Contract sprayers who treat small, steep or wet fields can't use a tractor there, and knapsack work is slow and exposes people to chemicals. They need a folding multirotor spray drone with a 16-litre tank. Two people carry it from a pickup, one person unfolds it, and it flies tank after tank all day.

The operator owns the machines and pays for repairs. Knocked nozzles, broken blades and bent arms are routine, so the usual casualties must be replaceable in a farm workshop with hand tools. It is a middle-priced working machine: purchase cost matters, but so does a lost spraying day.

It works in dust, drift and wet crops, with pesticides and liquid fertiliser, and is rinsed with water every evening. If one rotor stops with a full tank, it must still come down under control. About 4,000 a year are planned.

| Need | Target or limit |
|---|---|
| Liquid carried | 16 L, 16 kg |
| Take-off mass, full | at most 45 kg |
| Span in flight, over the rotors | at most 2.7 m |
| Height on the ground | at most 700 mm |
| Folded, seen from above | within a 1.25 m square |
| Hover with a full tank, 20% of the charge kept | at least 9 min |
| One rotor stopped, full tank | controlled landing |
| Spray output at 3 bar | at least 2 L/min |
| Swath from 2 m height | at least 5 m |
| Clear filling opening | at least 80 mm |
| Folding; battery change | by hand, no tools; change within 1 min |
| Air temperature | up to 35 °C |

The designer's answer:

**What the brief asks of the structure**

My mass budget is 20.8 kg dry, so 36.8 kg with 16 kg of liquid. Adding up every piece, with the mouldings in glass-filled nylon, gives a heavier estimate, about 40.7 kg at take-off. I size the lift for that figure.

- Hover: 40.7 × 9.81 / 6 = 67 N a rotor.
- One rotor stopped: its opposite can give little without upsetting the balance, so four carry the load, 40.7 × 9.81 / 4 = 100 N each. At the 45 kg limit it is 110 N.
- With a margin for control, each rotor and arm is designed for 150 N.

**Lift that survives a stopped rotor**

1. *Six rotors.* Four would be cheaper, but a quadcopter can't stay level on three. Eight would add two drives to buy and repair.

2. *780 mm propellers, 824 mm from the centre.* Neighbouring rotors also stand 824 mm apart, so the tips pass with 44 mm between them. Hover needs an estimated 647 W at each shaft. At 88% drive efficiency that is 6 × 647 / (44.4 × 0.88) = 99 A. A 22 Ah pack used to 80% lasts 0.8 × 22 / 99 × 60 = 10.7 min. Propellers of 600 mm would need 780/600 = 1.3 times the power and last 8.2 min, under the target.

3. *Direct-drive outrunner motors, 100 rpm/V.* Full thrust needs about 5.4 N m at 3,900 rpm; the motor's peak is 6 N m. Hover at 40.7 kg needs 2.4 N m, exactly the continuous rating. Two sealed 6900 bearings carry the shaft, and the 150 N of thrust is under half of the 320 N or so that I allow along their axis.

4. *Blades that fold on steel pins.* Each turns on an 8 mm dowel held at both ends, by hub and strap. Spin pulls with about 2.1 kN (estimate), which is 2,100 / (8 × 8) = 33 MPa on the bronze bush. The blade rises 2° from its root, so that spin balances lift and spares the root bending.

**Arms that fold into a pickup**

5. *Fold sideways, 378 mm out.* Rigid arms would measure 1.75 m over the motors alone. Arms that fold down from the same place would reach 446 + 50 = 496 mm below an axis that stands 485 mm high, and strike the ground. Swung 113° sideways about a pin 28 mm beside the arm, each tube snaps into a clip on its neighbour. The motors then stand 505 mm from the centre.

6. *A threaded sleeve as the lock.* Play of 0.2 mm in a pinned latch over the 40 mm between the hinge ears would become 2.2 mm at the rotor. The sleeve instead closes two half threads and a cone round the tube. It has 2 mm of travel in reserve, so the cone still grips as it wears. It needs about six turns by hand before it slides free, which is slower than a lever.

7. *Aluminium inside, carbon outside.* The fold carries 150 × 0.446 = 67 N m, which is 67,000 / 1,683 = 40 MPa in the 40 × 37 mm carbon tube. The inner arm needs flats and tapped holes, so it is extruded 6061-T6. Carrying that profile out to the motors would add about 1.2 kg over six arms. On the round tube, clamp friction alone would have to keep each drive level. One that turned by 10° in hover would push 67 × sin 10° = 11.6 N sideways and twist the aircraft with 11.6 × 0.824 = 9.6 N m, as much as the torque of four motors. So an M4 screw through the top of each clamp enters a hole in the tube and locks the drive.

**A body that keeps spray out**

8. *One moulded tub.* Two plates with arm clamps would need cheaper tools but leave the wiring open to drift. The PA6-GF30 tub is moulded over six separately moulded arm sockets, which keeps their long cores out of its own mould. Each socket is 107 mm deep, with four broached lands that take the arm's moment on its flats. Foam under the canopy, rubber collars and slit bungs close the openings.

9. *Motor controllers under the motors.* In the body they would heat a closed box, and three phase leads would have to cross every fold. Under the motor, each sits in a gasketed tub and sheds heat through a 2.5 mm pad to a finned casting in the rotor's wash. Air and water pass through vents outside the gasket.

**Sixteen litres under the centre**

10. *The tank hangs from the legs by four M6 bolts*, with the battery on top, so the heavy loads stay near the middle. It is blow-moulded HDPE with 3 mm walls. The bottom slopes to a sump, from which the outlet draws.

11. *The battery slides out aft.* It is strapped to a plate held under a keeper in front and by one thumb screw behind.

12. *Four nozzles under the side and front rotors.* Four 110-015 tips give about 4 × 0.59 = 2.4 L/min at 3 bar. That is 12 W of hydraulic work, against some 55 W at the pump's shaft. They span 1.65 m; from 2 m, 110° fans cover 1.65 + 2 × 2 × tan 55° = 7.4 m on paper. Each hangs on a rubber boot that bends when knocked.

13. *Legs of 20 × 1.5 mm aluminium tube* lean out 21° to a 554 mm track. Clamped collars let a bent tube be changed alone.

**Power and hoses across the folds**

- The main plug is rated 180 A and the leads are 25 mm², for 125 A with one rotor out.
- Each arm's leads run inside it, with slack at the fold.
- 8 mm hoses climb the front legs and run outside the arms in rubber clips.
- Pump, flow meter, fittings, nozzles, battery and avionics are bought.

**Making 4,000 a year**

- Structural nylon parts: injection moulded, with draft, even walls and cored ribs; close bores are drilled.
- Motor cups, drive bases, hubs and straps: die-cast A380, then machined at their seats, holes and slits.
- Bells: forged with their vanes, then turned.
- Inner arms: sawn from an extrusion; legs, skids and masts from drawn tube.
- Tray and battery plate: laser-cut sheet.
- Tank: blow moulded, with its threaded necks spin-welded on.

**Assembly and service**

1. Mould the body over its sockets, set the inserts, and fit the distribution board and landing gear.
2. Build the drives. The upper bearing and stator go in first, then the rotor, while a tube through the empty lower seat backs the upper inner ring. The lower bearing follows, pressed on both rings. No pressing force crosses the balls.
3. Screw in the inner arms and add hinges, tubes, sleeves and drives. The hole in each tube faces up, and the drive's locking screw goes in before the clamp is tightened.
4. Bolt in the tank with its pump, then fit nozzles, hoses, avionics and canopy.
5. Fit propellers and battery, load the flight controller's setting for a stopped rotor, and test with water.

In the field, a nozzle comes off with two screws and a push-in hose, and a propeller with four screws. A drive takes longer: besides its four clamp screws and its locking screw, its leads must be unplugged under the avionics tray and drawn out of the arm. With the drive off, a broken outer arm comes away at its fold bolt, and its tube and glued knuckle are replaced together. A bent inner arm is held in the body by six screws. All this needs only hand tools.

**Check against the brief**

| Target | Verdict |
|---|---|
| 16 L | Estimated at 16.6 L; to be tested by filling |
| 45 kg | 36.8 kg budget; 40.7 kg by the heavier estimate, 4.3 kg under the limit; to be weighed |
| 2.7 m span | Met: 2.43 m |
| 700 mm high | Met: 599 mm |
| 1.25 m square | Met: about 1.11 × 1.00 m |
| 9 min | 10.7 min calculated; to be tested |
| One rotor stopped | 100 N needed, 150 N designed; the four working rotors can't steer tilt and heading separately, so it may turn on the way down, and the flight controller is set to give up heading and hold tilt; to be tested |
| 2 L/min | 2.4 L/min at the tips; pump to be tested at 3 bar |
| 5 m swath | 7.4 m by geometry; to be tested in downwash |
| 80 mm opening | Met: 96 mm inside the strainer's rim |
| No tools, 1 min | Folding and battery change need no tools: met; time to be tested |
| 35 °C, spray and rinsing | To be tested |
| Middle price | Not costed; parts, tools and assembly to be priced at 4,000 a year |
| Two carry it, one unfolds it | 40.7 − 16 = 24.7 kg empty, about 12.4 kg each; to be tried |

Still open before release:

- The motors have no continuous torque in reserve at 40.7 kg. With one rotor out they run at about 3.6 N m, half as much again as their rating, so the pilot must land at once. How long they bear it, and how hot they get at 35 °C tank after tank, has to be worked out; if the windings overheat, the drives need a motor with a higher continuous rating.
- Blade thrust is calculated only; the first mouldings go on a thrust stand.
- There is no main fuse, because one that blew would drop the aircraft. Against fire, each arm must get its own fuse before release, so that a short there stops one rotor only; the main leads stay unfused. This need is missed so far. The fuse must carry 30 A without end and 5.4 × 408 / (44.4 × 0.88) = 56 A for seconds at full thrust, yet break the pack's short-circuit current before the lead burns or the other drives lose their voltage. Its type, its rating and its room on the distribution board have to be worked out.
- A broken arm socket means a new body. As bent arms are routine, it has to be worked out that the arm gives way before its socket; otherwise the socket must be strengthened or made replaceable.

The model that follows still lacks the fuse for each arm.

design.py (build123d, millimetres) builds the pieces and their assembly, and ends with product, the parts list, where each made piece names the folder of its shop programs. Part 1 of 4:

FILE: design.py
"""Six-rotor folding spray drone, 16 litres. The nose points to +y."""
import math
from functools import cache

from build123d import *


# Airframe. An arm's frame has x outward along the arm and z = 0 on its axis.
ARMS = 6
ARM_STEP = 360 / ARMS
ARM_Z = 485
ROTOR_R = 824
DRAFT = 1.0  # mouldings
DEEP_DRAFT = 0.6  # ribs and bores
CAST_DRAFT = 2.0
THREAD_PITCH, THREAD_DEPTH, THREAD_ANGLE, THREAD_START = 4, 1, 60, 18  # the coarse threads of locks and caps
THREAD_GROOVE, RELIEF_W = 1, 7

# Centre body and canopy, z from the arms' axes
BODY_R, BODY_FACE = 170, 34  # an arm's face: its distance and half width
BODY_WAIST, BODY_TAIL = (131, 72), (34, -171)
BODY_TOP, RIB_TOP, BODY_KNEE, BODY_BOTTOM = 32, 26, -28, -48
BODY_WALL, BODY_FLOOR, RIB, BODY_CHAMFER = 3, 2.4, 1.6, 35
NOSE_Y = 164
WELL_R, SOCKET_SIDE, SOCKET_WALL = 58, 24.3, 1.8
DECK_FROM, DECK_TO = 84, 142  # the decks at nose and tail, ribbed from below
ROOT_SCREWS, ROOT_SEAT, ROOT_WASHER = (80, 112, 144), 24, 0.5
CANOPY_POST_R, CANOPY_POST_Z, CANOPY_SEAT = 158, 43, 3
CANOPY_KEY = 7  # the two front posts are so much shorter, so that the canopy seats one way round only
TRAY_HOLES = [(x, y) for x in (-58, 58) for y in (-34, 34)]
TRAY_Z, SHEET = 27, 2
PDB_HOLES = [(x, y) for x in (-42, 42) for y in (-24, 24)]
PDB_Z, PDB_R, PDB_T = -41, 55, 2
ARM_SOCKET_R, SIGNAL_SOCKET, MOTORS_SOCKET, AUX_SOCKETS = 30, (46, 0), (0, -48), [(-8, 48), (8, 48)]
VOLTS = 44.4
ARM_AMPS, PHASE_AMPS, MAIN_AMPS = 30, 36, 125  # with a full tank and one rotor out: the most that flows without end
HATCH = (30, 34)
HATCH_HOLES = [(x, y) for x in (-22, 22) for y in (-42, 42)]
COVER, COVER_DEPTH, COVER_WALL = (-36, 36, -52, 52, 12), 20, 2.4
MAIN_LEADS, TERMINAL, TERMINAL_H, LUG_T, MAIN_LEAD, MAIN_LEAD_Z = [(-8, -12), (-8, 12)], 13, 14, 2, 8.9, -59
TERMINAL_PINS, TERMINAL_HOLE, TERMINAL_TAP = [(x, y) for x in (0, -4, 4) for y in (0, -4, 4)], 1.9, 11
CABLE_PORTS = [(x, y) for x in (-133, 133) for y in (-33, 33)]
PORT_D, LEAD_PORT_D, THIN_CABLE, PUMP_CABLE = 12, 13, 3.4, 4.5
NOSE_Z, NOSE_DEPTH, NOSE_WALL, NOSE_PORT, LAMP_X = 6, 24, 2, 12, 34
NOSE_SCREWS = [(-16, -7), (16, -7)]
TAIL_NOTCH = (16, 10, 12)  # half widths at the rim and at its foot, and the foot's height
GASKET, GASKET_FREE = 2, 3
CANOPY_FOOT, CANOPY_EAVE, CANOPY_TOP, CANOPY_WALL = BODY_TOP + GASKET, 46, 89, 2.2

# Arms. Hinge pieces have x = 0 at the fold pin.
ARM_ROOT, FOLD_X, FOLD_Y, FOLD_ANGLE = 63, 378, 28, 113
PROFILE_D, PROFILE_AF, PROFILE_BORE, PROFILE_BORE_AF = 41, 38, 38, 32
SOCKET_PLAY, CABLE_WAY = 0.1, 31
HINGE_MOUTH, HINGE_STOP, BUTT = -66, -7, -3
HINGE_SCREWS, HINGE_PAD = (-56, -27), 24
EAR_IN, EAR_OUT, FOLD_EYE, EAR_HOLE = 20.3, 28, 5.1, 5.25
KNUCKLE_CELL = [(23.7, 0.9), (23.7, 18), (14, 18), (18.4, 12.4), (21, 6), (21.7, 0.9)]
THREAD_D, THREAD_FROM, THREAD_TO, LOCK_START = 50, 9, 34, 12.2
SLEEVE_MINOR, SLEEVE_MAJOR, RELIEF_D = 48.2, 50.3, 50.6
CONE_FROM, CONE_TO, CONE_R0, CONE_R1 = 35, 48, 23.4, 21.6
SLEEVE_END, SLEEVE_TURNS, TAKE_UP = 78, 11, 2  # the sleeve can go this much further, so that its cone always grips
SLEEVE_MOUTH, SLEEVE_SEAT = THREAD_FROM + TAKE_UP, CONE_FROM + TAKE_UP
CLIP_Y, CLIP_REACH, CLIP_T, CLIP_KNUCKLE, CLIP_STOWED = -33, 65.15, 12, 12, -172
CLIP_HEAD, CLIP_NUT, CLIP_SNAP = 17, -16, 2.5
TUBE_D, TUBE_BORE, TUBE_END = 40, 37, -57  # the end from the rotor's axis
BUNG_SEAT, BUNG_T, BUNG_HOLE, LEAD_Z = 38, 5, 9.4, -7
BUNG_D, BUNG_FLOOR = BUNG_SEAT + 1.2, TUBE_END + BUNG_T
TUBE_CLIPS, ARM_CLIP, HOSE_DROP, HOSE_CLIP_W = (540, 640), 255, 28, 8

# Drives, about the rotor's axis
POD_R, CUP_R, POD_END = 50, 47.8, -108
SAW_D, SAW_X, CLAMP_SLIT, CLAMP_BORE = 125, -124, 1.2, TUBE_D + 0.06
GATE_FLAT = 0.25  # where a casting's gate is trimmed
CLAMP_SCREWS = [(x, y) for x in (-100, -89) for y in (-27, 27)]
DRIVE_SCREW, DRIVE_PAD, DRIVE_HOLE = -79.5, 26, 4.2  # the screw that locks a drive to its tube: its place, its seat and its hole in the tube
CLAMP_EAR, CLAMP_LUG, CUP_FLOOR, SHROUD_TOP, BELL_TOP = 6, -8, 4.6, 41, 48
TUB_R, TUB_HALF, TUB_WALL, TUB_SEAL, TUB_ROOF = 43.3, 29.5, 3, 2, 1.6  # the controller's sealed room
POD_SCREWS, POD_LUG, POD_BOSS = [(x, y) for x in (-22, 22) for y in (-37, 37)], -6, 9
VENT_HALF, VENT_R = 17, 44  # air comes in and water runs out on both sides of the tub
ESC_HOLES = [(x, y) for x in (-28, 28) for y in (-24, 24)]
ESC_Z, ESC_T, ESC_PLAY, PAD = -13, 1.6, 1, (8, 28, -19, 19, 3)
POD_FLOOR, POD_BOTTOM, POD_PAD = -15.5, -18, -25
PHASE_X, PHASE_PITCH, PHASE_HOLE, LEAD_D, LEAD_HOLE, ESC_INLET_X, INLET_PITCH = 33, 11, 7, 4.6, 3, -33, 7
PHASE_LEADS = [(PHASE_X, k * PHASE_PITCH) for k in (-1, 0, 1)]
NAV_X, NAV_LENS, NAV_WINDOW = -27, (7, 26), (4.5, 20)  # half sizes
STATOR_D, STATOR_BORE, STATOR_Z, STATOR_H, COIL_HEAD, SLOTS, POLES = 81, 28, 13, 20, 3, 36, 42
YOKE_D, YOKE_BORE, YOKE_Z, YOKE_TOP = 88, 85.6, 11, 38
FAN_R, FAN_FROM, FAN_TO, VANES = 38.5, 40, 44, 12  # the groove in the bell's rim opens a window between each two vanes
SHAFT_D, BEARING_D, BEARING_W, BEARING_ZS = 10, 22, 6, (3, 30)  # sealed 6900
BEARING_SEAT = BEARING_D - 0.01  # K7
SHAFT_NECK, SHAFT_HEAD, STATOR_SEAT, POST_TAP, NOZZLE_TAP = 11, 14, STATOR_BORE - 0.04, 8, 6
HUB_HOLES = [(x, y) for x in (-11, 11) for y in (-11, 11)]  # four M3 on a circle of 31
HUB_EAR, HUB_T, BLADE_WASHER, BLADE_PLAY, STRAP_T, STRAP_WASHER = 4.5, 7, 1, 0.15, 7, 1
RING_CORD, RING_GAP = 2.5, 2  # an O-ring gives each arm clip its friction
BLADE_RING, BLADE_CORD, BLADE_GROOVE, BLADE_GAP = 15, 2, 2.5, 1.6  # another lies in the hub under each blade's lower washer
ROOT_T, ROOT_R = 10, 13
SHANK_FROM, SHANK_TO = 14, 56  # between these the blade's flat-sided shank turns into the aerofoil
BLADE_CONE = 2  # the blade rises from its shank, so that spin balances lift and the root is spared the bending
PIVOT_R, STRAP_SCREW, PROP_D = 41, 22.5, 780
PIVOT_D, PIVOT_L, PIVOT_PRESS, PIVOT_SLIP, PIVOT_SEAT, BUSH_D, BUSH_L = 8, 24, 0.03, 0.03, 5.5, 14, 8  # a steel dowel in double shear
BLADE_Z = BELL_TOP + HUB_T + BLADE_PLAY + BLADE_WASHER + ROOT_T / 2
STRAP_Z = BLADE_Z + ROOT_T / 2 + BLADE_WASHER
PROP_ANGLES = (92, 151, 31, 80, 141, 3)
# Blade sections: x from the pivot, leading and trailing edge, pitch angle, thickness. The pitch is that of a 15 kgf rotor
BLADE = [(SHANK_FROM, ROOT_R, -ROOT_R, 0, ROOT_T), (23, 13.7, -14.2, 2.5, 9.8), (34, 16, -19, 9, 9.3), (52, 19, -29, 16, 7.6), (80, 24, -39, 17, 5.2), (120, 25, -39, 16, 4.7),
         (180, 22, -33, 14, 4), (245, 17, -26, 11.5, 3.2), (300, 12, -19, 10, 2.5), (335, 7, -15, 9.5, 2), (PROP_D / 2 - PIVOT_R, 1, -12, 9.5, 1.6)]
# Three flutes core the shank from below and keep the moulding's walls even; the eye round the bush stays whole
FLUTE_X, FLUTE_Y, MID_FLUTE_X, MID_FLUTE_W = 6, 7.5, 12.5, 6  # the outer flutes' round end and inner edge; the middle one's round end and width
FLUTES = [(1.4, 2.4), (1.4, 3.2), (1.1, 5.2), (0.3, 5.4), (-3.2, 5.4)]  # at the first five sections: the roofs' height over the mean line, the outer flutes' width

# Landing gear. Stations are measured up a leg from the skid's axis.
LEG_D, LEG_WALL, LEG_LEAN, LEG_Y = 20, 1.5, 21, 70
SKID_X, SKID_Z, SKID_FROM, SKID_TO = 277, 17, -245, 310
LEG_FROM, LEG_TO, BRACKET_AT, PLUG_AT, Y_AT, LEG_CLIP_AT = 12, 436, 257, 362, 345, 329
LEG_RISE = (ARM_Z + BODY_BOTTOM - SKID_Z) / math.cos(math.radians(LEG_LEAN))
COLLAR_R, LUG_X, LUG_HALF, LUG_SCREWS, SLIT = 13, 17.5, 4.5, (-7, 7), 1.6
SOCKET_CLAMP, SOCKET_FLANGE, SOCKET_TIP = -32, 4, -42.8
SOCKET_HOLES = [(-40, 0), (-19, -18), (-19, 18)]
TEE_SCREWS, TEE_HALF, TEE_TOP = [(-17, 38), (17, 38)], 23, 48
CUSHION_BORE = LEG_D - 1
CUSHION_L, LEG_HOSE, PLUG_X, MAIN_PLUG = 125, 22, -24, 30
PLUG_HALF, PLUG_PITCH, PLUG_FLANGE, PLUG_SCREWS, HOLDER_HALF = (10, 20), 18, 3, (-24.5, 24.5), 7

# Tank, in the product's frame
TANK_WALL, TANK_BELT, TANK_TOP, TANK_DECK, TANK_SUMP = 3, 232, 302, 274, 120
TANK_PLAN = [(95, -211), (184, -122), (184, 158), (62, 272)]
TANK_LEAN = [1.5, 15, 26, 22, 20]  # of the tail, rear corner, side, front corner and nose above the belt
KEEL_HALF, SUMP_FROM, SUMP_TO, KEEL_SLOPE, FLANK_SLOPE, KEEL_RECESS = 78, 0, 105, 20, 33, 4
EAR_X, EAR_T, BRACKET_NUT = 157, 5.6, 20
FILLER_Y, FILLER_Z, FILLER_TILT, FILLER_D, BROW_Y = 240, 278, 18, 110, 152
OUTLET_Y, OUTLET_D = 55, 36
# The blow mould has no neck slides, so both necks are injection moulded and spin-welded on; heights from the tank's face
NECK_WALL, NECK_FLANGE, NECK_SPIGOT, NECK_THREAD, CAP_Z = 3.2, 2.5, 4, 10, 26
CAP_DEPTH, CAP_THREAD, CAP_PLAY, CAP_SEAT = 21, 1.8, 0.35, 2.5  # the threads overlap by 1.45 a side
CAP_START = NECK_THREAD - CAP_Z + 0.28  # the seal holds a cap up against its neck's flanks
FILLER_SEAL, OUTLET_SEAL = (FILLER_D - 2.6, FILLER_D - 14), (OUTLET_D - 3.2, OUTLET_D - 11)
STRAINER_SEAL = (FILLER_D - 4, FILLER_D - 12.4)
SEAL_T, SEAL_GAP, STRAINER_RIM = 2, 1.7, 1.5
TETHER_T, TETHER_HALF, TETHER_PIN, TETHER_HIGH, TETHER_R, TETHER_EAR = 1.5, 7, 6, CAP_Z + 5.2, FILLER_D / 2 + 11, 10.5
CAP_ROOF, CAP_BEAD = 3, TETHER_HIGH - CAP_Z + TETHER_T + 0.2
FILLER_LIP, OUTLET_LIP = CAP_Z - STRAINER_RIM - 2 * SEAL_GAP, CAP_Z - SEAL_GAP
PLATE_HALF, PLATE_FROM, PLATE_TO, PLATE_PIN_Y, PLATE_SCREW_Y = 99, -92, 126, -112, 119  # the battery's plate
PLATE_FEET, PLATE_FOOT = [(0, PLATE_PIN_Y), *[(x, y) for x in (-66, 66) for y in (-84, 100)]], 3
KEEPER_BOSS, KEEPER_LIP, KEEPER_TOP = 10, PLATE_FOOT + SHEET + 0.4, 9
INSERT_D, INSERT_AF, INSERT_L, INSERT_TAP, BOSS_D, BOSS_FLANGE = 8.5, 7, 8, 7, 14, 1.5
PLATE_Z = TANK_DECK + PLATE_FOOT
PACK, PACK_X, PACK_Y = (88, 195, 66), 44.5, 12  # the two stacks of a 12S 22 Ah pack
PACK_PAD, PACK_PAD_T = (-39, 39, -92, 92, 6), 2
PACK_Z = PLATE_Z + SHEET + PACK_PAD_T
STRAP_YS, STRAP_W, WEBBING = (-50, 70), 20, 1.5

# Spray gear. The pump's frame lies on the sloping keel, with y = 0 at its barbs.
PUMP_AT, PUMP_AXIS, PUMP_DROP, PUMP_FOOT, PUMP_BARB, METER_BARB = -125, -34, -46, 4, 26, 20
PUMP_HOLES, PUMP_WASHER = [(x, y) for x in (-36, 36) for y in (-64, -20)], 1
PLUMB_X, METER_AT, TEE_AT = 88, 90, 118
FITTING, FITTING_STOP = 26, 9  # a push-in port's mouth and its hose stop from the fitting's centre
HOSE_BITE = 0.25  # a port's collet and O-ring are drawn as a bore so much tighter a side
ELBOW_STEM, ELBOW_THREAD, OUTLET_BOSS, Y_PORT = 15, 14, 8, 8.5
OUTLET_ELBOW_Z = TANK_SUMP - CAP_Z - OUTLET_BOSS - ELBOW_STEM
NOZZLE_ARMS = (0, 1, 2, 3)  # nozzles hang under the side and front rotors
NOZZLE_SCREWS = [(0, -15), (0, 15)]
ROD_D, ROD_TOP, ROD_END, NOZZLE_INLET, NOZZLE_PIN = 14, -60, -205, -222, 10
MOUNT_FLANGE, MOUNT_SPIGOT, BOOT_D, BOOT_BORE, BOOT_L = 4, 25, 21, 13, 56
REDUCER_AT, REDUCER_WAY = Vector(-48, 14, -62), Vector(0.9, 0.3, -0.2).normalized()

# Avionics: size and place, z from the arms' axes
MAST_X, MAST_D, MAST_FOOT, MAST_TOP, MAST_SCREW, PUCK_D, PUCK_H = 202, 10, 23, 97, 27, 62, 14
UNITS = {"Flight controller": ((48, 73, 22), (0, 0, TRAY_Z + SHEET)), "Power module": ((36, 54, 15), (-45, 0, TRAY_Z + SHEET)), "Receiver": ((36, 52, 13), (45, 0, TRAY_Z + SHEET)),
         "Positioning box": ((78, 54, 22), (0, 112, RIB_TOP)), "CAN hub": ((44, 62, 15), (0, -108, RIB_TOP))}
SOCKETS = {"Flight controller": {"motors": ((0, -1), 0, 14, "JST GH 8"), "can": ((0, -1), -16, 6, "JST GH 4"), "lamp": ((0, -1), 16, 6, "JST GH 4"), "gnss": ((0, -1), 16, 16, "JST GH 4"),
                                 "power": ((0, 1), -15, 7, "JST GH 6"), "flow": ((0, 1), -16, 17, "JST GH 3"), "rtk": ((0, 1), 0, 15, "JST GH 4"), "radio": ((0, 1), 16, 6, "JST GH 3"),
                                 "pump": ((0, 1), 16, 17, "JST GH 2")},
           "Power module": {"in": ((0, 1), -5, 9, "XT30"), "out": ((0, 1), 9, 8, "JST GH 6"), "hub": ((0, -1), 0, 8, "XT30"),
                            "rtk": ((-1, 0), 16, 9, "JST GH 2"), "lamps": ((-1, 0), 2, 9, "JST GH 4")},
           "Receiver": {"out": ((0, 1), 0, 6, "JST GH 3"), "video": ((1, 0), 14, 6, "JST GH 3")},
           "Positioning box": {"out": ((0, -1), 0, 15, "JST GH 4"), "power": ((-1, 0), -12, 15, "JST GH 2")},
           "CAN hub": {"can": ((0, 1), -14, 8, "JST GH 4"), "power": ((-1, 0), 18, 8, "XT30"), "gnss": ((-1, 0), -4, 8, "JST GH 4")}}

ALONG_X = Plane.YZ  # local x, y, z are y, z, x
ALONG_Y = Plane.XZ  # local x, y, z are x, z, -y
TO_X, TO_Y = Rot(0, 90, 0), Rot(-90, 0, 0)  # turn z onto +x and +y
FROM_X, FROM_Y, DOWN = Rot(0, -90, 0), Rot(90, 0, 0), Rot(180, 0, 0)


def sin(degrees):
    return math.sin(math.radians(degrees))


def cos(degrees):
    return math.cos(math.radians(degrees))


def tan(degrees):
    return math.tan(math.radians(degrees))


def spun(x, y, angle):
    return x * cos(angle) - y * sin(angle), x * sin(angle) + y * cos(angle)


def oblong(x0, x1, y0, y1, corner=0):
    return [(x0, y0, corner), (x1, y0, corner), (x1, y1, corner), (x0, y1, corner)]


def both_sides(points):
    """An outline from its half at +x."""
    return [*points, *[(-p[0], *p[1:]) for p in reversed(points)]]


def both_ways(points):
    """An outline from its half at +y."""
    return [*points, *[(p[0], -p[1], *p[2:]) for p in reversed(points)]]


def inset(points, by):
    """An anticlockwise outline with every side moved inward."""
    moved = []
    for before, here, after in zip(points[-1:] + points[:-1], points, points[1:] + points[:1]):
        a, b = (Vector(p[1] - q[1], q[0] - p[0]).normalized() for p, q in ((before, here), (here, after)))
        shift = (a + b) * (by / (1 + a.dot(b)))
        moved.append((here[0] + shift.X, here[1] + shift.Y, *here[2:]))
    return moved


def outline(points):
    """A sketch through corners (x, y) or (x, y, radius)."""
    with BuildSketch() as sketch:
        turn = sum(p[0] * q[1] - q[0] * p[1] for p, q in zip(points, points[1:] + points[:1]))
        Polygon(*[p[:2] for p in (points if turn > 0 else points[::-1])], align=None)
        for p in points:
            if len(p) > 2 and p[2]:
                fillet(sketch.vertices().sort_by_distance((p[0], p[1], 0))[0], p[2])
    return sketch.sketch


def prism(shape, z0, z1, taper=0, plane=Plane.XY, mode=Mode.ADD):
    """Extrudes an outline or sketch from z0 to z1; its sides lean in by taper on the way."""
    face = (outline(shape) if isinstance(shape, list) else shape).face()
    solid = Solid.extrude(Pos(0, 0, z0) * face, (0, 0, z1 - z0))
    if taper:
        sides = [f for f in solid.faces() if abs(f.normal_at().Z) < 0.5]
        solid = solid.draft(sides, Plane((0, 0, z0), z_dir=(0, 0, z1 - z0)), taper)
    return feature(plane.location * solid, mode)


def parted(shape, half, taper=DRAFT, plane=Plane.XY):
    """Extrudes both ways from a parting plane, with draft."""
    for way in (1, -1):
        prism(shape, 0, way * half, taper, plane)


def turned(profile, plane=Plane.XY, mode=Mode.ADD, at=((0, 0),), arc=360):
    """Revolves a profile of (r, z) about the plane's z at each place."""
    solid = Solid.revolve(Plane.XZ * outline(profile).face(), arc, Axis.Z)
    copies = [plane.location * Pos(*place) * solid for place in at]
    return feature(copies if len(copies) > 1 else copies[0], mode)


def post(d, z0, z1, at=((0, 0),), taper=0, plane=Plane.XY, mode=Mode.ADD):
    """Round bosses, d across at z0."""
    return turned([(0, z0), (d / 2, z0), (d / 2 - abs(z1 - z0) * tan(taper), z1), (0, z1)], plane, mode, at)


def bore(d, z0, z1, at=((0, 0),), taper=0, plane=Plane.XY):
    post(d, z0, z1, at, taper, plane, Mode.SUBTRACT)


def drill(d, z0, z1, plane=Plane.XY, mode=Mode.SUBTRACT):
    """A blind hole that ends in the cone of a twist drill."""
    return turned([(0, z0), (d / 2, z0), (d / 2, z1), (0, z1 + math.copysign(d / 2 / tan(59), z1 - z0))], plane, mode)


def pocket(shape, z0, z1, taper=0, plane=Plane.XY):
    prism(shape, z0, z1, taper, plane, Mode.SUBTRACT)


def feature(solids, mode=Mode.ADD):
    if mode != Mode.PRIVATE:
        add(solids, mode=mode)
    return solids


def around(solids, count, axis=Axis.Z, start=0):
    return [solid.rotate(axis, start + 360 * k / count) for k in range(count) for solid in solids]


def helix(root, tip, half_tip, pitch, start, turns, lean=0):
    """Right-hand turns about z of a trapezoid that reaches from one radius to another."""
    half = half_tip + abs(tip - root) * tan(THREAD_ANGLE / 2)
    section = Plane.XZ * outline([(root, start - half), (tip + lean, start - half_tip), (tip, start + half_tip), (root, start + half)]).face()
    turn = Solid.sweep(section, Edge.make_helix(pitch, pitch, tip, (0, 0, start)), is_frenet=True)
    return [Pos(0, 0, k * pitch) * Rot(0, 0, THREAD_START) * turn for k in range(turns)]


def outer_thread(d, start, turns, depth=THREAD_DEPTH):
    return helix(d / 2 - depth - 0.4, d / 2, 0.4, THREAD_PITCH, start, turns)


def make_ring(outside, inside, length):
    """Tubes, hoses, washers and flat seals, standing on z = 0."""
    with BuildPart() as ring:
        with BuildSketch():
            Circle(outside / 2)
            Circle(inside / 2, mode=Mode.SUBTRACT)
        extrude(amount=length)
    return ring.part


# ---------------------------------------------------------------- centre body

def body_plan():
    shoulder, nose = spun(BODY_R, -BODY_FACE, ARM_STEP), (spun(BODY_R, BODY_FACE, ARM_STEP)[0], NOSE_Y)
    quarter = [(BODY_R, BODY_FACE), BODY_WAIST, shoulder, nose]
    return both_sides([BODY_TAIL, *[(x, -y) for x, y in reversed(quarter)], *quarter])


@cache
def body_form(wall=0):
    """The tub's outside or, with a wall, its room."""
    knee = BODY_KNEE + wall * tan(BODY_CHAMFER / 2)
    with BuildPart() as form:
        prism(inset(body_plan(), wall), BODY_TOP, knee, DEEP_DRAFT)
        prism(inset(body_plan(), wall + (BODY_TOP - knee) * tan(DEEP_DRAFT)), knee, BODY_BOTTOM + BODY_FLOOR * wall / BODY_WALL, BODY_CHAMFER)
    return form.part


def sector_edge(u):
    """Half the width of the sector between two sockets, so far out."""
    return (u * sin(ARM_STEP / 2) - SOCKET_SIDE) / cos(ARM_STEP / 2)


def sector_cells(rows, z0, z1):
    """The deep cells between two sockets, about the x axis; a row is (from, to, its ribs' distance from the middle)."""
    half, shapes = RIB / 2, []
    for near, far, rib in rows:
        u0, u1 = near + half, far - half
        corners = [(u0, rib + half), (u1, rib + half), (u1, sector_edge(u1) - 3.5), (u1 - 3, sector_edge(u1 - 3)), (u0, sector_edge(u0))]
        shapes += [[(u, way * v) for u, v in corners] for way in (1, -1)] + [oblong(u0, u1, half - rib, rib - half)] * bool(rib)
    return [prism(shape, z0, z1, DEEP_DRAFT, mode=Mode.PRIVATE) for shape in shapes]


def socket_form(wall, floor=WELL_R):
    """An arm socket's drafted outside or, with no wall, its bore without the lands."""
    return drafted_profile(SOCKET_PLAY + wall + (BODY_R - ARM_ROOT) * tan(DEEP_DRAFT), BODY_R, floor)


def socket_broach():
    """The cross that cuts the four lands parallel."""
    half, flat = 3.9, PROFILE_AF / 2 + SOCKET_PLAY / 2
    return [spun(x, y, 90 * k) for k in range(4) for x, y in ((flat, -half), (flat, half), (half, half))]


def make_arm_socket(machined=True):
    """Four lands take the arm's flats, so that its moment bears on them and not on the screws; the bung shuts the inner end."""
    with BuildPart() as socket:  # moulded first and laid in the body's mould, whose slides run square only
        add(socket_form(SOCKET_WALL))
        add(socket_form(0, ARM_ROOT), mode=Mode.SUBTRACT)
        bore(BUNG_SEAT, ARM_ROOT, WELL_R, taper=DEEP_DRAFT, plane=ALONG_X)
        land = prism(oblong(-2.5, 2.5, PROFILE_AF / 2 - 0.1, PROFILE_AF / 2 + 1.4), BODY_R - 1, WELL_R, -DEEP_DRAFT, ALONG_X, Mode.PRIVATE)
        add(around([land & socket_form(SOCKET_WALL / 2)], 4, Axis.X))
        if machined:
            bore(3.4, -ROOT_SEAT, ROOT_SEAT, [(x, 0) for x in ROOT_SCREWS])
            pocket(socket_broach(), WELL_R, BODY_R, plane=ALONG_X)
    return socket.part


def ladder_cells():
    """The blind cells over and under one socket, which leave its ribs and screw bosses."""
    half, side, pitch = RIB / 2, SOCKET_SIDE - 2, (ROOT_SCREWS[1] - ROOT_SCREWS[0]) // 2
    stations = (WELL_R + 2, *range(ROOT_SCREWS[0], ROOT_SCREWS[-1] + 1, pitch))
    slots = [oblong(153 + half, 167 - half, 9 * k - 3.4, 9 * k + 3.4) for k in range(-2, 3)]
    with BuildPart() as cells:
        for ribs, more, z in (((*stations, CANOPY_POST_R, 167), [], RIB_TOP), ((*stations, 153), slots, BODY_BOTTOM)):
            plans = [oblong(a + half, b - half, way * half, way * side) for a, b in zip(ribs, ribs[1:]) for way in (1, -1)]
            add([prism(plan, z, math.copysign(10, z), DEEP_DRAFT, mode=Mode.PRIVATE) for plan in plans + more])
            bore(11.4, z, 0, [(x, 0) for x in ROOT_SCREWS], -DEEP_DRAFT)
    return cells.solids()


def leg_insert_places():
    top = SKID_X - LEG_RISE * sin(LEG_LEAN)
    return [(side * (top + x), end * LEG_Y + side * y) for side in (1, -1) for end in (-1, 1) for x, y in SOCKET_HOLES]


def canopy_posts():
    """The tops (x, y, z) of the posts."""
    places = [spun(CANOPY_POST_R, 0, k * ARM_STEP) for k in range(ARMS)]
    return [(x, y, CANOPY_POST_Z - CANOPY_KEY * (y > 1)) for x, y in places]


def root_holes():
    return [spun(x, 0, k * ARM_STEP) for k in range(ARMS) for x in ROOT_SCREWS]


def tail_notch(play=0):
    top, foot, low = TAIL_NOTCH
    return both_sides([(foot - play, low + play), (top - play, BODY_TOP)])


def make_centre_body(drilled=True):
    floor, near, far = BODY_BOTTOM + BODY_FLOOR, WELL_R - RIB / 2, BODY_R + 10
    flanks = sector_cells([(near, 94, 0), (94, 120, 0), (120, far, 21)], RIB_TOP, floor - 1)
    ends = sector_cells([(near, DECK_FROM - 0.4, 0), (DECK_TO + 0.4, far, 21)], RIB_TOP, floor - 1)
    decks = sector_cells([(DECK_FROM, 104, 0), (104, 124, 0), (124, DECK_TO, 0)], BODY_BOTTOM, RIB_TOP - BODY_FLOOR)
    with BuildPart() as room:
        add(body_form(BODY_WALL))
        bore(9, floor, BODY_BOTTOM + 10, leg_insert_places(), DRAFT)
        bore(8, floor, PDB_Z, PDB_HOLES, DRAFT)
        bore(8, floor, BODY_BOTTOM + 6, HATCH_HOLES, DRAFT)
        well = prism([spun(x, y, ARM_STEP / 2) for x, y in hexagon(2 * WELL_R + 1.2)], RIB_TOP, floor - 1, DEEP_DRAFT, mode=Mode.PRIVATE)
        cells = [*around(flanks, 2, start=ARM_STEP / 2), *around(flanks, 2, start=-ARM_STEP / 2), *around(ends, 2, start=90)]
        add(post(3 * BODY_R, RIB_TOP, BODY_TOP + 1, mode=Mode.PRIVATE).fuse(well, *cells), mode=Mode.INTERSECT)
    with BuildPart() as holes:
        post(8, BODY_BOTTOM, TRAY_Z - 10, TRAY_HOLES, DRAFT)
        turned([(0, BODY_BOTTOM), (4, BODY_BOTTOM), (3.7, -ROOT_SEAT), (1.7, -ROOT_SEAT), (1.7, ROOT_SEAT), (3.7, ROOT_SEAT), (3.8, RIB_TOP), (0, RIB_TOP)], at=root_holes())
        for x, y, z in canopy_posts():
            turned([(0, z), (2, z), (2, z - 6.5), (1.8, ROOT_SEAT), (0, ROOT_SEAT)], at=[(x, y)])
        post(4, TRAY_Z, TRAY_Z - 7.5, TRAY_HOLES)
        post(4, BODY_BOTTOM, BODY_BOTTOM + 7.5, leg_insert_places())
        post(4, PDB_Z, PDB_Z - 5, PDB_HOLES)
        post(4, BODY_BOTTOM, BODY_BOTTOM + 4.7, HATCH_HOLES)
        post(PORT_D, BODY_BOTTOM, floor, CABLE_PORTS)
        prism(oblong(-HATCH[0], HATCH[0], -HATCH[1], HATCH[1], 6), BODY_BOTTOM, floor, DRAFT)
        prism(tail_notch(), -BODY_TAIL[1] - 5, -BODY_TAIL[1] + 1, plane=ALONG_Y)
        for way, face in ((1, NOSE_Y), (-1, -BODY_TAIL[1])):  # grooves in the wall and chamfer at nose and tail
            groove = [(way * (face + y), z) for y, z in ((1, BODY_KNEE / 2), (-1.6, BODY_KNEE / 2), (-2.2, BODY_KNEE), (-16.2, BODY_BOTTOM), (1, BODY_BOTTOM))]
            add([prism(groove, x - 3, x + 3, plane=ALONG_X, mode=Mode.PRIVATE) for x in range(-27, 28, 9)])
        if drilled:
            post(NOSE_PORT, -NOSE_Y - 1, -NOSE_Y + 4, [(0, NOSE_Z)], plane=ALONG_Y)
            post(4, -NOSE_Y - 1, -NOSE_Y + 4, [(x, NOSE_Z + z) for x, z in NOSE_SCREWS], plane=ALONG_Y)
    with BuildPart() as body:
        add(body_form())
        add([room.part, *around(ladder_cells(), ARMS), *around(decks, 2, start=90)], mode=Mode.SUBTRACT)
        add([*[post(9, 18, z, [(x, y)], DRAFT, mode=Mode.PRIVATE) for x, y, z in canopy_posts()], *post(12, floor, TRAY_Z, TRAY_HOLES, DRAFT, mode=Mode.PRIVATE)])
        add(around([socket_form(SOCKET_WALL)], ARMS), mode=Mode.SUBTRACT)
        add(holes.part, mode=Mode.SUBTRACT)
    return body.part


def dome(top, eave, wall):
    """A spherical cap that falls from top at the centre to eave at the arm faces."""
    rise = top - eave
    radius = (BODY_R ** 2 + rise ** 2) / (2 * rise)
    return Pos(0, 0, top - radius) * Rot(90, 0, 0) * Rot(0, 0, -90) * Solid.make_sphere(radius - wall)


def barrel(half_width, bow, z, lean, wall):
    """What lies between two bowed, leaning flanks that are half_width from the middle at height z."""
    low, high = (bow - wall / cos(lean) + (z - level) * tan(lean) for level in (CANOPY_FOOT - 2, CANOPY_TOP + 2))
    cone = turned([(0, CANOPY_FOOT - 2), (low, CANOPY_FOOT - 2), (high, CANOPY_TOP + 2), (0, CANOPY_TOP + 2)], mode=Mode.PRIVATE)
    return (Pos(bow - half_width, 0) * cone) & (Pos(half_width - bow, 0) * Rot(0, 0, 180) * cone)


@cache
def canopy_form(wall=0):
    """A faceted skirt, a low deck, two shoulders and a raised spine."""
    plan = [(x, y, 6 + (wall if (abs(x0), abs(y0)) == BODY_WAIST else -wall)) for (x, y), (x0, y0) in zip(inset(body_plan(), wall), body_plan())]
    skirt = prism(plan, CANOPY_FOOT, CANOPY_TOP + 1, 3, mode=Mode.PRIVATE)
    with BuildPart() as form:
        add(skirt & dome(CANOPY_EAVE + 21, CANOPY_EAVE, wall))
        add(skirt & dome(CANOPY_TOP - 6, CANOPY_EAVE - 5, wall) & barrel(122, 620, 56, 32, wall))
        add(skirt & dome(CANOPY_TOP, CANOPY_EAVE + 2, wall) & barrel(57, 480, 86, 22, wall))
    return form.part


def make_canopy():
    with BuildPart() as canopy:
        add(canopy_form())
        add(canopy_form(CANOPY_WALL), mode=Mode.SUBTRACT)
        add([boss & canopy_form(CANOPY_WALL / 2) for boss in post(10.6, 0, 20, canopy_posts(), -3, mode=Mode.PRIVATE)])
        turned([(0, 0), (1.7, 0), (1.7, CANOPY_SEAT), (3.5, CANOPY_SEAT), (4.3, 20), (0, 20)], mode=Mode.SUBTRACT, at=canopy_posts())
    return canopy.part


def gasket_window():
    return inset(body_plan(), BODY_WALL + 2)


def make_canopy_gasket():
    """Closed-cell foam, stuck on the rim; the canopy squeezes it by a third."""
    with BuildPart() as gasket:
        prism(body_plan(), 0, GASKET_FREE)
        pocket(gasket_window(), 0, GASKET_FREE)
    return gasket.part


def nose_plan():
    return both_sides([(51, -18, 11), (51, 10, 6), (40, 24, 6)])


LAMPS = [(-LAMP_X, 0), (LAMP_X, 0)]
BROW = [(13, NOSE_DEPTH), (25, NOSE_DEPTH - 9), (25, NOSE_DEPTH + 1), (13, NOSE_DEPTH + 1)]


def nose_room(wall):
    with BuildPart() as room:
        prism([(x, y, r - wall) for x, y, r in inset(nose_plan(), wall)], 0, NOSE_DEPTH - wall, 3)
        pocket([(y - wall / 3, z - wall) for y, z in BROW], -60, 60, plane=ALONG_X)
        bore(21 + 2 * wall, NOSE_DEPTH, NOSE_DEPTH - 9, LAMPS, DRAFT)
        bore(14 + 2 * wall, NOSE_DEPTH, NOSE_DEPTH - 4, taper=DRAFT)
        bore(6.6 + 2 * wall, NOSE_DEPTH, 0, NOSE_SCREWS, DRAFT)
    return room.part


def make_nose_housing():
    """Stands on the body's front wall; z points forward."""
    wall = NOSE_WALL
    with BuildPart() as nose:
        prism(nose_plan(), 0, NOSE_DEPTH, 3)
        pocket(BROW, -60, 60, plane=ALONG_X)
        add(nose_room(wall), mode=Mode.SUBTRACT)
        for x, _ in LAMPS:
            prism(oblong(x - 11, x + 11, -14, -12), NOSE_DEPTH - 1, NOSE_DEPTH + 3, 3)  # glare shields
        bore(21.1, NOSE_DEPTH - 10, NOSE_DEPTH + 1, LAMPS, -DEEP_DRAFT)
        bore(14.1, NOSE_DEPTH - 5, NOSE_DEPTH + 1, taper=-DEEP_DRAFT)
        turned([(0, 0), (1.6, 0), (1.6, wall), (3.1, wall), (3.5, NOSE_DEPTH), (0, NOSE_DEPTH)], mode=Mode.SUBTRACT, at=NOSE_SCREWS)
    return nose.part


def make_tail_lens():
    """Drops into the notch in the tail wall; z points aft from that wall's outside."""
    top, foot, low = TAIL_NOTCH
    with BuildPart() as lens:
        prism(both_sides([(foot + 3, low - 3), (top + 2, BODY_TOP - 3)]), -3.5, -5.3, DRAFT)
        prism(both_sides([(foot - 0.1, low + 0.1), (top - 1, BODY_TOP - 3)]), -3.5, -2.9)
        prism(tail_notch(0.1), -2.9, 1.5, 2)
        pocket(both_sides([(foot - 2, low + 2), (top - 3.6, BODY_TOP - 5)]), -5.3, -0.5, 2)
        for x in range(-8, 9, 4):
            prism(oblong(x - 1.2, x + 1.2, low + 3, BODY_TOP - 3), 1.5, 2.1, 35)  # prisms
    return lens.part


def make_avionics_tray():
    with BuildPart() as tray:
        prism(oblong(-66, 66, -40, 40, 7), 0, SHEET)
        bore(3.4, 0, SHEET, TRAY_HOLES)
    return tray.part


def cover_plan(wall=0):
    return [(x, y, r - wall) for x, y, r in inset(oblong(*COVER), wall)]


COVER_RIM = BODY_BOTTOM - GASKET
COVER_SEAT = BODY_BOTTOM - COVER_WALL
LEAD_PORTS = [Pos(COVER[1], y, COVER_RIM) * Rot(0, DRAFT, 0) * Pos(0, 0, MAIN_LEAD_Z - COVER_RIM) * FROM_X for _, y in MAIN_LEADS]  # z into the cover


def make_belly_cover():
    """Lies over the battery terminals; its four wells bottom on the body and leave the gasket its squeeze."""
    low = COVER_RIM - COVER_DEPTH
    with BuildPart() as cover:
        prism(cover_plan(), COVER_RIM, low, DRAFT)
        fillet(cover.edges().group_by(Axis.Z)[0], 2)
        pocket(cover_plan(COVER_WALL), COVER_RIM, low + COVER_WALL, DRAFT)
        post(9.6, BODY_BOTTOM, low + 1, HATCH_HOLES, -DRAFT)
        turned([(0, BODY_BOTTOM), (1.7, BODY_BOTTOM), (1.7, COVER_SEAT), (3.2, COVER_SEAT), (3.6, low), (0, low)], mode=Mode.SUBTRACT, at=HATCH_HOLES)
        bore(LEAD_PORT_D, COVER[1] - 5, COVER[1], [(y, MAIN_LEAD_Z) for _, y in MAIN_LEADS], plane=ALONG_X)
    return cover.part


def cover_window():
    return cover_plan(COVER_WALL + 1.6)


def make_cover_gasket():
    with BuildPart() as gasket:  # closed-cell foam, stuck under the body
        prism(cover_plan(), 0, GASKET_FREE)
        pocket(cover_window(), 0, GASKET_FREE)
    return gasket.part


def make_distribution_board():
    with BuildPart() as board:
        post(2 * PDB_R, 0, PDB_T)
        bore(3.2, 0, PDB_T, PDB_HOLES)
        bore(TERMINAL_HOLE, 0, PDB_T, [(x + u, y + v) for x, y in MAIN_LEADS for u, v in TERMINAL_PINS])
    return board.part


def make_battery_terminal():
    """A tapped brass block for a cable lug; z = 0 is soldered to the board."""
    with BuildPart() as terminal:  # its pins aren't drawn
        prism(oblong(*[-TERMINAL / 2, TERMINAL / 2] * 2, 0.5), 0, TERMINAL_H)
        bore(6, TERMINAL_H, TERMINAL_H - TERMINAL_TAP)
    return terminal.part


# ---------------------------------------------------------------- arms

def profile(grow=0, d=PROFILE_D, across_flats=PROFILE_AF):
    """The inner arm's section: round with four flats."""
    with BuildSketch() as section:
        Circle(d / 2 + grow)
        Rectangle(across_flats + 2 * grow, across_flats + 2 * grow, mode=Mode.INTERSECT)
    return section.sketch


HINGE_SCREW_PLACES = [Rot(angle, 0, 0) * Pos(x, 0, HINGE_PAD) for angle in (0, 90, 180, 270) for x in HINGE_SCREWS]
ROOT_SCREW_PLACES = [Rot(angle, 0, 0) * Pos(x, 0, ROOT_SEAT) for angle in (0, 180) for x in ROOT_SCREWS]
ARM_TAPS = [(x, angle) for angle in (0, 180) for x in ROOT_SCREWS] + [(FOLD_X + x, angle) for angle in (0, 90, 180, 270) for x in HINGE_SCREWS]


def make_inner_arm():
    with BuildPart() as arm:
        prism(profile(), ARM_ROOT, FOLD_X + HINGE_STOP, plane=ALONG_X)
        pocket(profile(0, PROFILE_BORE, PROFILE_BORE_AF), ARM_ROOT, FOLD_X, plane=ALONG_X)
        add([post(3, 12, 22, [(x, 0)], mode=Mode.PRIVATE).rotate(Axis.X, angle) for x, angle in ARM_TAPS], mode=Mode.SUBTRACT)
    return arm.part


def make_arm_collar():
    """Seals the socket's mouth; it is stretched on the arm."""
    with BuildPart() as collar:
        turned([(0, 0), (27, 0), (26.6, 14, 1.5), (23.5, 14), (23, 17), (0, 17)])
        add(around([prism(oblong(26, 28, -1.1, 1.1), 0, 12.5, DRAFT, mode=Mode.PRIVATE)], 40))
        pocket(profile(-0.4), 0, 17)
    return collar.part


def drafted_profile(grow, mouth, floor):
    """The arm's section along x, so much larger at the mouth, with draft toward the floor."""
    flat = PROFILE_AF / 2 + grow + 0.1
    with BuildPart() as form:
        post(PROFILE_D + 2 * grow, mouth, floor, taper=DEEP_DRAFT, plane=ALONG_X)
        prism(oblong(-flat, flat, -flat, flat), mouth, floor, DEEP_DRAFT, ALONG_X, Mode.INTERSECT)
    return form.part


def socket_room(floor, mouth):
    """A socket for the arm profile along x: drafted all round but for four narrow lands that bear on the flats."""
    flat = PROFILE_AF / 2 + SOCKET_PLAY
    with BuildPart() as room:
        add(drafted_profile(SOCKET_PLAY + abs(mouth - floor) * tan(DEEP_DRAFT), mouth, floor))
        add(around([prism(both_sides([(2, flat), (8, flat + 3)]), mouth, floor, 0, ALONG_X, Mode.PRIVATE)], 4, Axis.X), mode=Mode.SUBTRACT)
        post(2 * flat + 1.6, mouth, mouth + math.copysign(2, floor - mouth), taper=30, plane=ALONG_X)  # lead-in
    return room.part


def half_shell(side):
    """Half of the lock's thread and cone, on that side of the tube."""
    inside, root = TUBE_D / 2 + 0.05, THREAD_D / 2 - THREAD_DEPTH - 0.2
    with BuildPart() as shell:
        turned([(inside, THREAD_FROM - 0.6), (root, THREAD_FROM - 0.6), (root, THREAD_TO), (CONE_R0, CONE_FROM), (CONE_R1, CONE_TO), (inside, CONE_TO)], ALONG_X)
        add([TO_X * turn for turn in outer_thread(THREAD_D, LOCK_START, 5)])
        pocket(oblong(0, CONE_TO + 1, side * 0.3, -side * 40), -40, 40)
    return shell.part

def make_hinge_body():
    ear = [(-22, 0), (-22, 35, 3), (8, 36, 7.5), (8, 0)]
    with BuildPart() as hinge:
        turned([(0, HINGE_MOUTH), (24.6, HINGE_MOUTH, 0.8), (24.6, HINGE_MOUTH + 2.5), (23.4, HINGE_MOUTH + 4), (23.4, -12), (24.6, -10), (24.6, THREAD_FROM), (0, THREAD_FROM)], ALONG_X)
        parted([(-22, 6), *ear[1:3], (8, -4), (-6, -4)], EAR_OUT)
        parted([(-6, -20), (-6, CLIP_Y - 6, 5.9), (6, CLIP_Y - 6, 5.9), (6, -20)], CLIP_KNUCKLE)
        add(half_shell(-1))
        add([post(8, 0, -3, taper=-12, plane=Plane(place), mode=Mode.PRIVATE) for place in HINGE_SCREW_PLACES])
        post(15, HINGE_PAD - 0.4, 20, [(sum(HINGE_SCREWS) / 2, 0)], -3)  # round pad between the top screws
        add(socket_room(HINGE_STOP, HINGE_MOUTH), mode=Mode.SUBTRACT)
        turned([(0, HINGE_STOP), (CABLE_WAY / 2 + 0.1, HINGE_STOP), (CABLE_WAY / 2, BUTT), (TUBE_D / 2 + 0.15, BUTT), (TUBE_D / 2 + 0.15, THREAD_FROM), (0, THREAD_FROM)], ALONG_X, Mode.SUBTRACT)
        pocket([(BUTT, 0), (8, 0), (9, 40), (-8.4, 40), (-8, 21), (BUTT, 19.5)], -EAR_IN, EAR_IN)  # the knuckle swings out between the ears
        pocket(oblong(8, 12, -0.3, 40), -40, 40)
        # Coring: a fan in each ear, and a grid in the web between them
        fan = [[(-19.5, 32.5), (-19.5, 24.5), (-7, 28), (-7, 32.5)], [(-19.5, 22.5), (-19.5, 12), (-5.5, 23.5), (-6.8, 26)],
               [(-18, 10.5), (-10, 5), (-1.5, 21.3), (-4, 22.2)], [(-8, 4.5), (5, 4.5), (5, 21.5), (0.6, 21)], [(-11, 2.8), (-5, -2), (5, -2), (5, 2.8)]]
        add([prism(cell, way * EAR_OUT, way * (EAR_OUT - 4.7), DRAFT, mode=Mode.PRIVATE) for cell in fan for way in (1, -1)], mode=Mode.SUBTRACT)
        add([prism(oblong(x, x + 4.4, way * z0, way * z1), -37, -floor, DRAFT, ALONG_Y, Mode.PRIVATE) for x in (-20, -14.2) for way in (1, -1)
             for z0, z1, floor in ((0.8, 7.5, 23.5), (9, 15, 21.3), (16.5, 22.2, 16.3))], mode=Mode.SUBTRACT)
        for way in (1, -1):
            pocket(oblong(-3.2, 3.2, CLIP_Y + 4.2, -23.6), way * CLIP_KNUCKLE, way * 1.2, DRAFT)
            bore(3.6, way * (EAR_OUT - 4), way * 19.5, [(-7.6, 14.2)], DRAFT)
        bore(EAR_HOLE, -EAR_OUT, EAR_OUT, [(0, FOLD_Y)])
        bore(4.2, -CLIP_KNUCKLE, CLIP_KNUCKLE, [(0, CLIP_Y)])
        add([post(3.4, 0, -7, plane=Plane(place), mode=Mode.PRIVATE) for place in HINGE_SCREW_PLACES], mode=Mode.SUBTRACT)
    return hinge.part


def make_hinge_knuckle(drilled=True):
    """The outer half of the fold: a spigot in the tube, half of the thread round it, and the eye for the pin."""
    spigot, eye = TUBE_BORE / 2 - 0.05, EAR_IN - 0.2
    with BuildPart() as knuckle:
        parted([(BUTT, 9), (BUTT, 20.6), (-7, FOLD_Y - 4, 5), (-7, FOLD_Y + 7, 6.9), (7, FOLD_Y + 7, 6.9), (THREAD_FROM, 22), (THREAD_FROM, 9)], eye, DEEP_DRAFT)
        add(half_shell(1))
        bore(TUBE_D + 0.1, 0, CONE_TO, taper=-DEEP_DRAFT, plane=ALONG_X)
        turned([(0, BUTT), (TUBE_D / 2, BUTT), (TUBE_D / 2, 0), (spigot, 0), (spigot - 0.07, 6.5), (spigot - 0.6, 7.5), (0, 7.5)], ALONG_X)
        turned([(0, BUTT), (CABLE_WAY / 2 + 1.5, BUTT), (CABLE_WAY / 2 + 0.2, BUTT + 1.5), (CABLE_WAY / 2, 8), (0, 8)], ALONG_X, Mode.SUBTRACT)
        for way in (1, -1):
            pocket([(y, way * z) for y, z in KNUCKLE_CELL], -8, 6, DRAFT, ALONG_X)
            bore(5, way * eye, 0, [(0, FOLD_Y)], DEEP_DRAFT)
        if drilled:
            bore(FOLD_EYE, -eye, eye, [(0, FOLD_Y)])
    return knuckle.part


def make_lock_sleeve(threaded=True):
    """z runs along the arm from the fold pin."""
    minor, nose, rim = SLEEVE_MINOR / 2, TUBE_D / 2 + 0.3, SLEEVE_MOUTH + 2.5
    seat = CONE_R0 - TAKE_UP * (CONE_R0 - CONE_R1) / (CONE_TO - CONE_FROM)
    with BuildPart() as sleeve:
        turned([(THREAD_D / 2 + 0.5, SLEEVE_MOUTH), (29, SLEEVE_MOUTH), (29, rim), (28.2, rim + 0.5), (26.8, 52), (24.5, 62), (24, 70), (23, 71), (22.8, SLEEVE_END), (nose, SLEEVE_END),
                (nose + 0.5, 54), (CONE_R1, CONE_TO), (seat, SLEEVE_SEAT), (minor - 0.45, SLEEVE_SEAT), (minor - 0.15, SLEEVE_MOUTH + 1.5)])
        add(around([prism(oblong(26, 28.9, -1.8, 1.8), rim, 50, 1.2, mode=Mode.PRIVATE)], 30, start=6))
        if threaded:
            bore(SLEEVE_MINOR, SLEEVE_MOUTH, SLEEVE_SEAT)
            bore(RELIEF_D, SLEEVE_SEAT - RELIEF_W, SLEEVE_SEAT)  # run-out for the threading tool
            add(helix(minor - 0.2, SLEEVE_MAJOR / 2, THREAD_GROOVE / 2, THREAD_PITCH, LOCK_START - THREAD_PITCH, 6), mode=Mode.SUBTRACT)
    return sleeve.part


def make_outer_tube():
    """z runs along the arm from the fold pin; the hole on top takes the screw that keeps the drive level."""
    with BuildPart() as tube:
        add(make_ring(TUBE_D, TUBE_BORE, ROTOR_R + TUBE_END - FOLD_X))
        bore(DRIVE_HOLE, -TUBE_D, 0, [(0, ROTOR_R + DRIVE_SCREW - FOLD_X)], plane=ALONG_X)
    return tube.part


def make_cable_bung():
    """Shuts each end of an arm and grips its lead. It goes on sideways, behind the plugs, by a knife cut from hole to rim."""
    with BuildPart() as bung:
        post(BUNG_D, 0, BUNG_T)
        bore(BUNG_HOLE, 0, BUNG_T, [(0, LEAD_Z)])  # the seat squeezes the cut shut, so it isn't drawn
    return bung.part


def make_arm_clip():
    """x runs from the pivot to the tube it takes; the jaws open along z."""
    half, jaw = CLIP_T / 2, TUBE_D / 2
    edge = both_ways([(CLIP_REACH + 25, 20), (CLIP_REACH + 24, 25, 1), (CLIP_REACH + 14, 23.2, 8), (CLIP_REACH + 2, 27, 20), (CLIP_REACH - 11.4, 24.1, 22), (CLIP_REACH - 23.8, 13, 12), (18, 22, 14), (-half, 22)])
    with BuildSketch() as grid:
        with Locations([(x, z) for x in (14.5, 23, 31.5) for z in (-8, 0, 8)] + [(14.5, -16), (14.5, 16), (40, 0)]):
            Rectangle(7, 6.5)
        with Locations((38.7, -8), (38.7, 8)):
            Rectangle(4.4, 6.5)
        with Locations((CLIP_REACH, 0)):
            for way in (1, -1):
                with PolarLocations(jaw + 3, 6, way * 72, way * 99):
                    Rectangle(2.6, 5.2)
        for way in (1, -1):
            for cell in ([(19.5, 12.75), (26.5, 12.75), (26.5, 16.8), (19.5, 19.2)], [(28, 12.75), (34, 12.75), (34, 14.2), (28, 16.2)], oblong(6, 9.5, CLIP_KNUCKLE + RING_GAP + 2, 19.25),
                         oblong(CLIP_REACH + 11.8, CLIP_REACH + 15, 19.9, 22.1)):
                add(outline([(x, way * z) for x, z, *_ in cell]))
    with BuildPart() as clip:
        parted(edge, half, plane=ALONG_Y)
        prism([(-half, -half, 5.9), (100, -half), (100, half), (-half, half, 5.9)], -30, 30, mode=Mode.INTERSECT)
        for way in (1, -1):
            bore(2 * jaw + 0.1, 0, way * half, [(CLIP_REACH, 0)], -DRAFT, ALONG_Y)
            pocket(both_ways([(CLIP_REACH + 26, 22.5), (CLIP_REACH + 12, jaw - CLIP_SNAP), (CLIP_REACH, jaw - CLIP_SNAP)]), 0, way * half, -DRAFT, ALONG_Y)
            add([prism(cell, way * half, way * 1.2, DRAFT, ALONG_Y, Mode.PRIVATE) for cell in grid.faces()], mode=Mode.SUBTRACT)
        pocket(oblong(-8, 7, -8, 8), -CLIP_KNUCKLE, CLIP_KNUCKLE + RING_GAP)
        turned([(0, -23), (2.1, -23), (2.1, CLIP_HEAD), (3.8, CLIP_HEAD), (3.9, 23), (0, 23)], mode=Mode.SUBTRACT)
        pocket(hexagon(7.1), CLIP_NUT, -23, -DRAFT)
    return clip.part


def hexagon(across_flats):
    return [spun(across_flats / 2 / cos(30), 0, 60 * k) for k in range(6)]


def make_hose_clip(grip, reach, eye, across_flats=None):
    """A rubber band that is stretched on a tube, with an eye at -y for a hose or fitting."""
    wall, flats = 1.6, across_flats or 2 * grip
    with BuildPart() as clip:
        parted(profile(wall, grip, flats), HOSE_CLIP_W / 2)
        parted(oblong(-2, 2, -reach, 0), HOSE_CLIP_W / 2)
        for way in (1, -1):
            post(eye + 4, 0, way * HOSE_CLIP_W / 2, [(0, -reach)], DRAFT)
        for way in (1, -1):
            pocket(profile(-0.6, grip, flats), 0, way * HOSE_CLIP_W / 2, -DEEP_DRAFT)
            bore(eye, 0, way * HOSE_CLIP_W / 2, [(0, -reach)], -DEEP_DRAFT)
    return clip.part


def make_tube_hose_clip():
    return make_hose_clip(TUBE_D, HOSE_DROP, 7.7)


def make_arm_hose_clip():
    return make_hose_clip(PROFILE_D, HOSE_DROP, 7.7, PROFILE_AF)


def make_leg_hose_clip():
    return make_hose_clip(LEG_D, LEG_HOSE, 15.2)


def mast_saddle():
    """Half of the mast's clamp round the inner arm."""
    with BuildPart() as saddle:
        prism(profile(3), -8, 8, plane=ALONG_X)
        prism(oblong(-8, 8, -33, 33), 0, 4.5)
        prism(oblong(-8, 8, -MAST_SCREW - 5, MAST_SCREW + 5, 5), 0.5, 30, DRAFT, mode=Mode.INTERSECT)
        pocket(profile(), -9, 9, plane=ALONG_X)
        pocket(oblong(-9, 9, -PROFILE_AF / 2 - 0.15, PROFILE_AF / 2 + 0.15), 0, 7.6, DRAFT)
        bore(3.4, 0, 5, [(0, -MAST_SCREW), (0, MAST_SCREW)])
    return saddle.part


def make_mast_strap():
    return mast_saddle()


def make_mast_clamp():
    with BuildPart() as clamp:
        add(mast_saddle())
        post(15.2, PROFILE_AF / 2 + 2, MAST_FOOT + 16, taper=DRAFT)
        bore(MAST_D + 0.1, MAST_FOOT, MAST_FOOT + 16, taper=-DEEP_DRAFT)
    return clamp.part


def make_mast():
    return make_ring(MAST_D, MAST_D - 2, MAST_TOP - MAST_FOOT)


def make_puck_seat():
    """z = 0 rests on the mast."""
    with BuildPart() as seat:
        turned([(0, 0), (MAST_D / 2 + 0.05, 0), (MAST_D / 2 + 0.2, -12), (7.4, -12), (7.8, 0.5, 1), (20, 1), (20, 3), (0, 3)])
    return seat.part


# ---------------------------------------------------------------- drives and propellers

def pod_plan():
    """The round pod that runs on into the clamp's flange and ears."""
    with BuildSketch() as plan:
        Circle(POD_R)
        add(outline(both_ways([(0, 25.5), (-79, 25.5, 4), (-84, 32, 4), (-91.5, 32, 4), (-94.5, 30, 2), (-97.5, 32, 4), (-105, 32, 4), (POD_END, 24)])))
        fillet([v for v in plan.vertices() if abs(abs(v.Y) - 25.5) < 0.01 and v.X > -POD_R], 22)
    return plan.sketch


def tub_plan(grow=0):
    """The controller's room: round, with a flat beside each vent."""
    with BuildSketch() as plan:
        Circle(TUB_R + grow)
        Rectangle(3 * TUB_R, 2 * (TUB_HALF + grow), mode=Mode.INTERSECT)
        fillet(plan.vertices(), 5 + grow)
    return plan.sketch


def vent_plans(near, radius, half):
    """A segment on each side of the tub."""
    with BuildSketch() as plan:
        Circle(radius)
        Rectangle(2 * half, 3 * radius, mode=Mode.INTERSECT)
        Rectangle(3 * radius, 2 * near, mode=Mode.SUBTRACT)
        fillet(plan.vertices(), 2)
    return plan.faces()
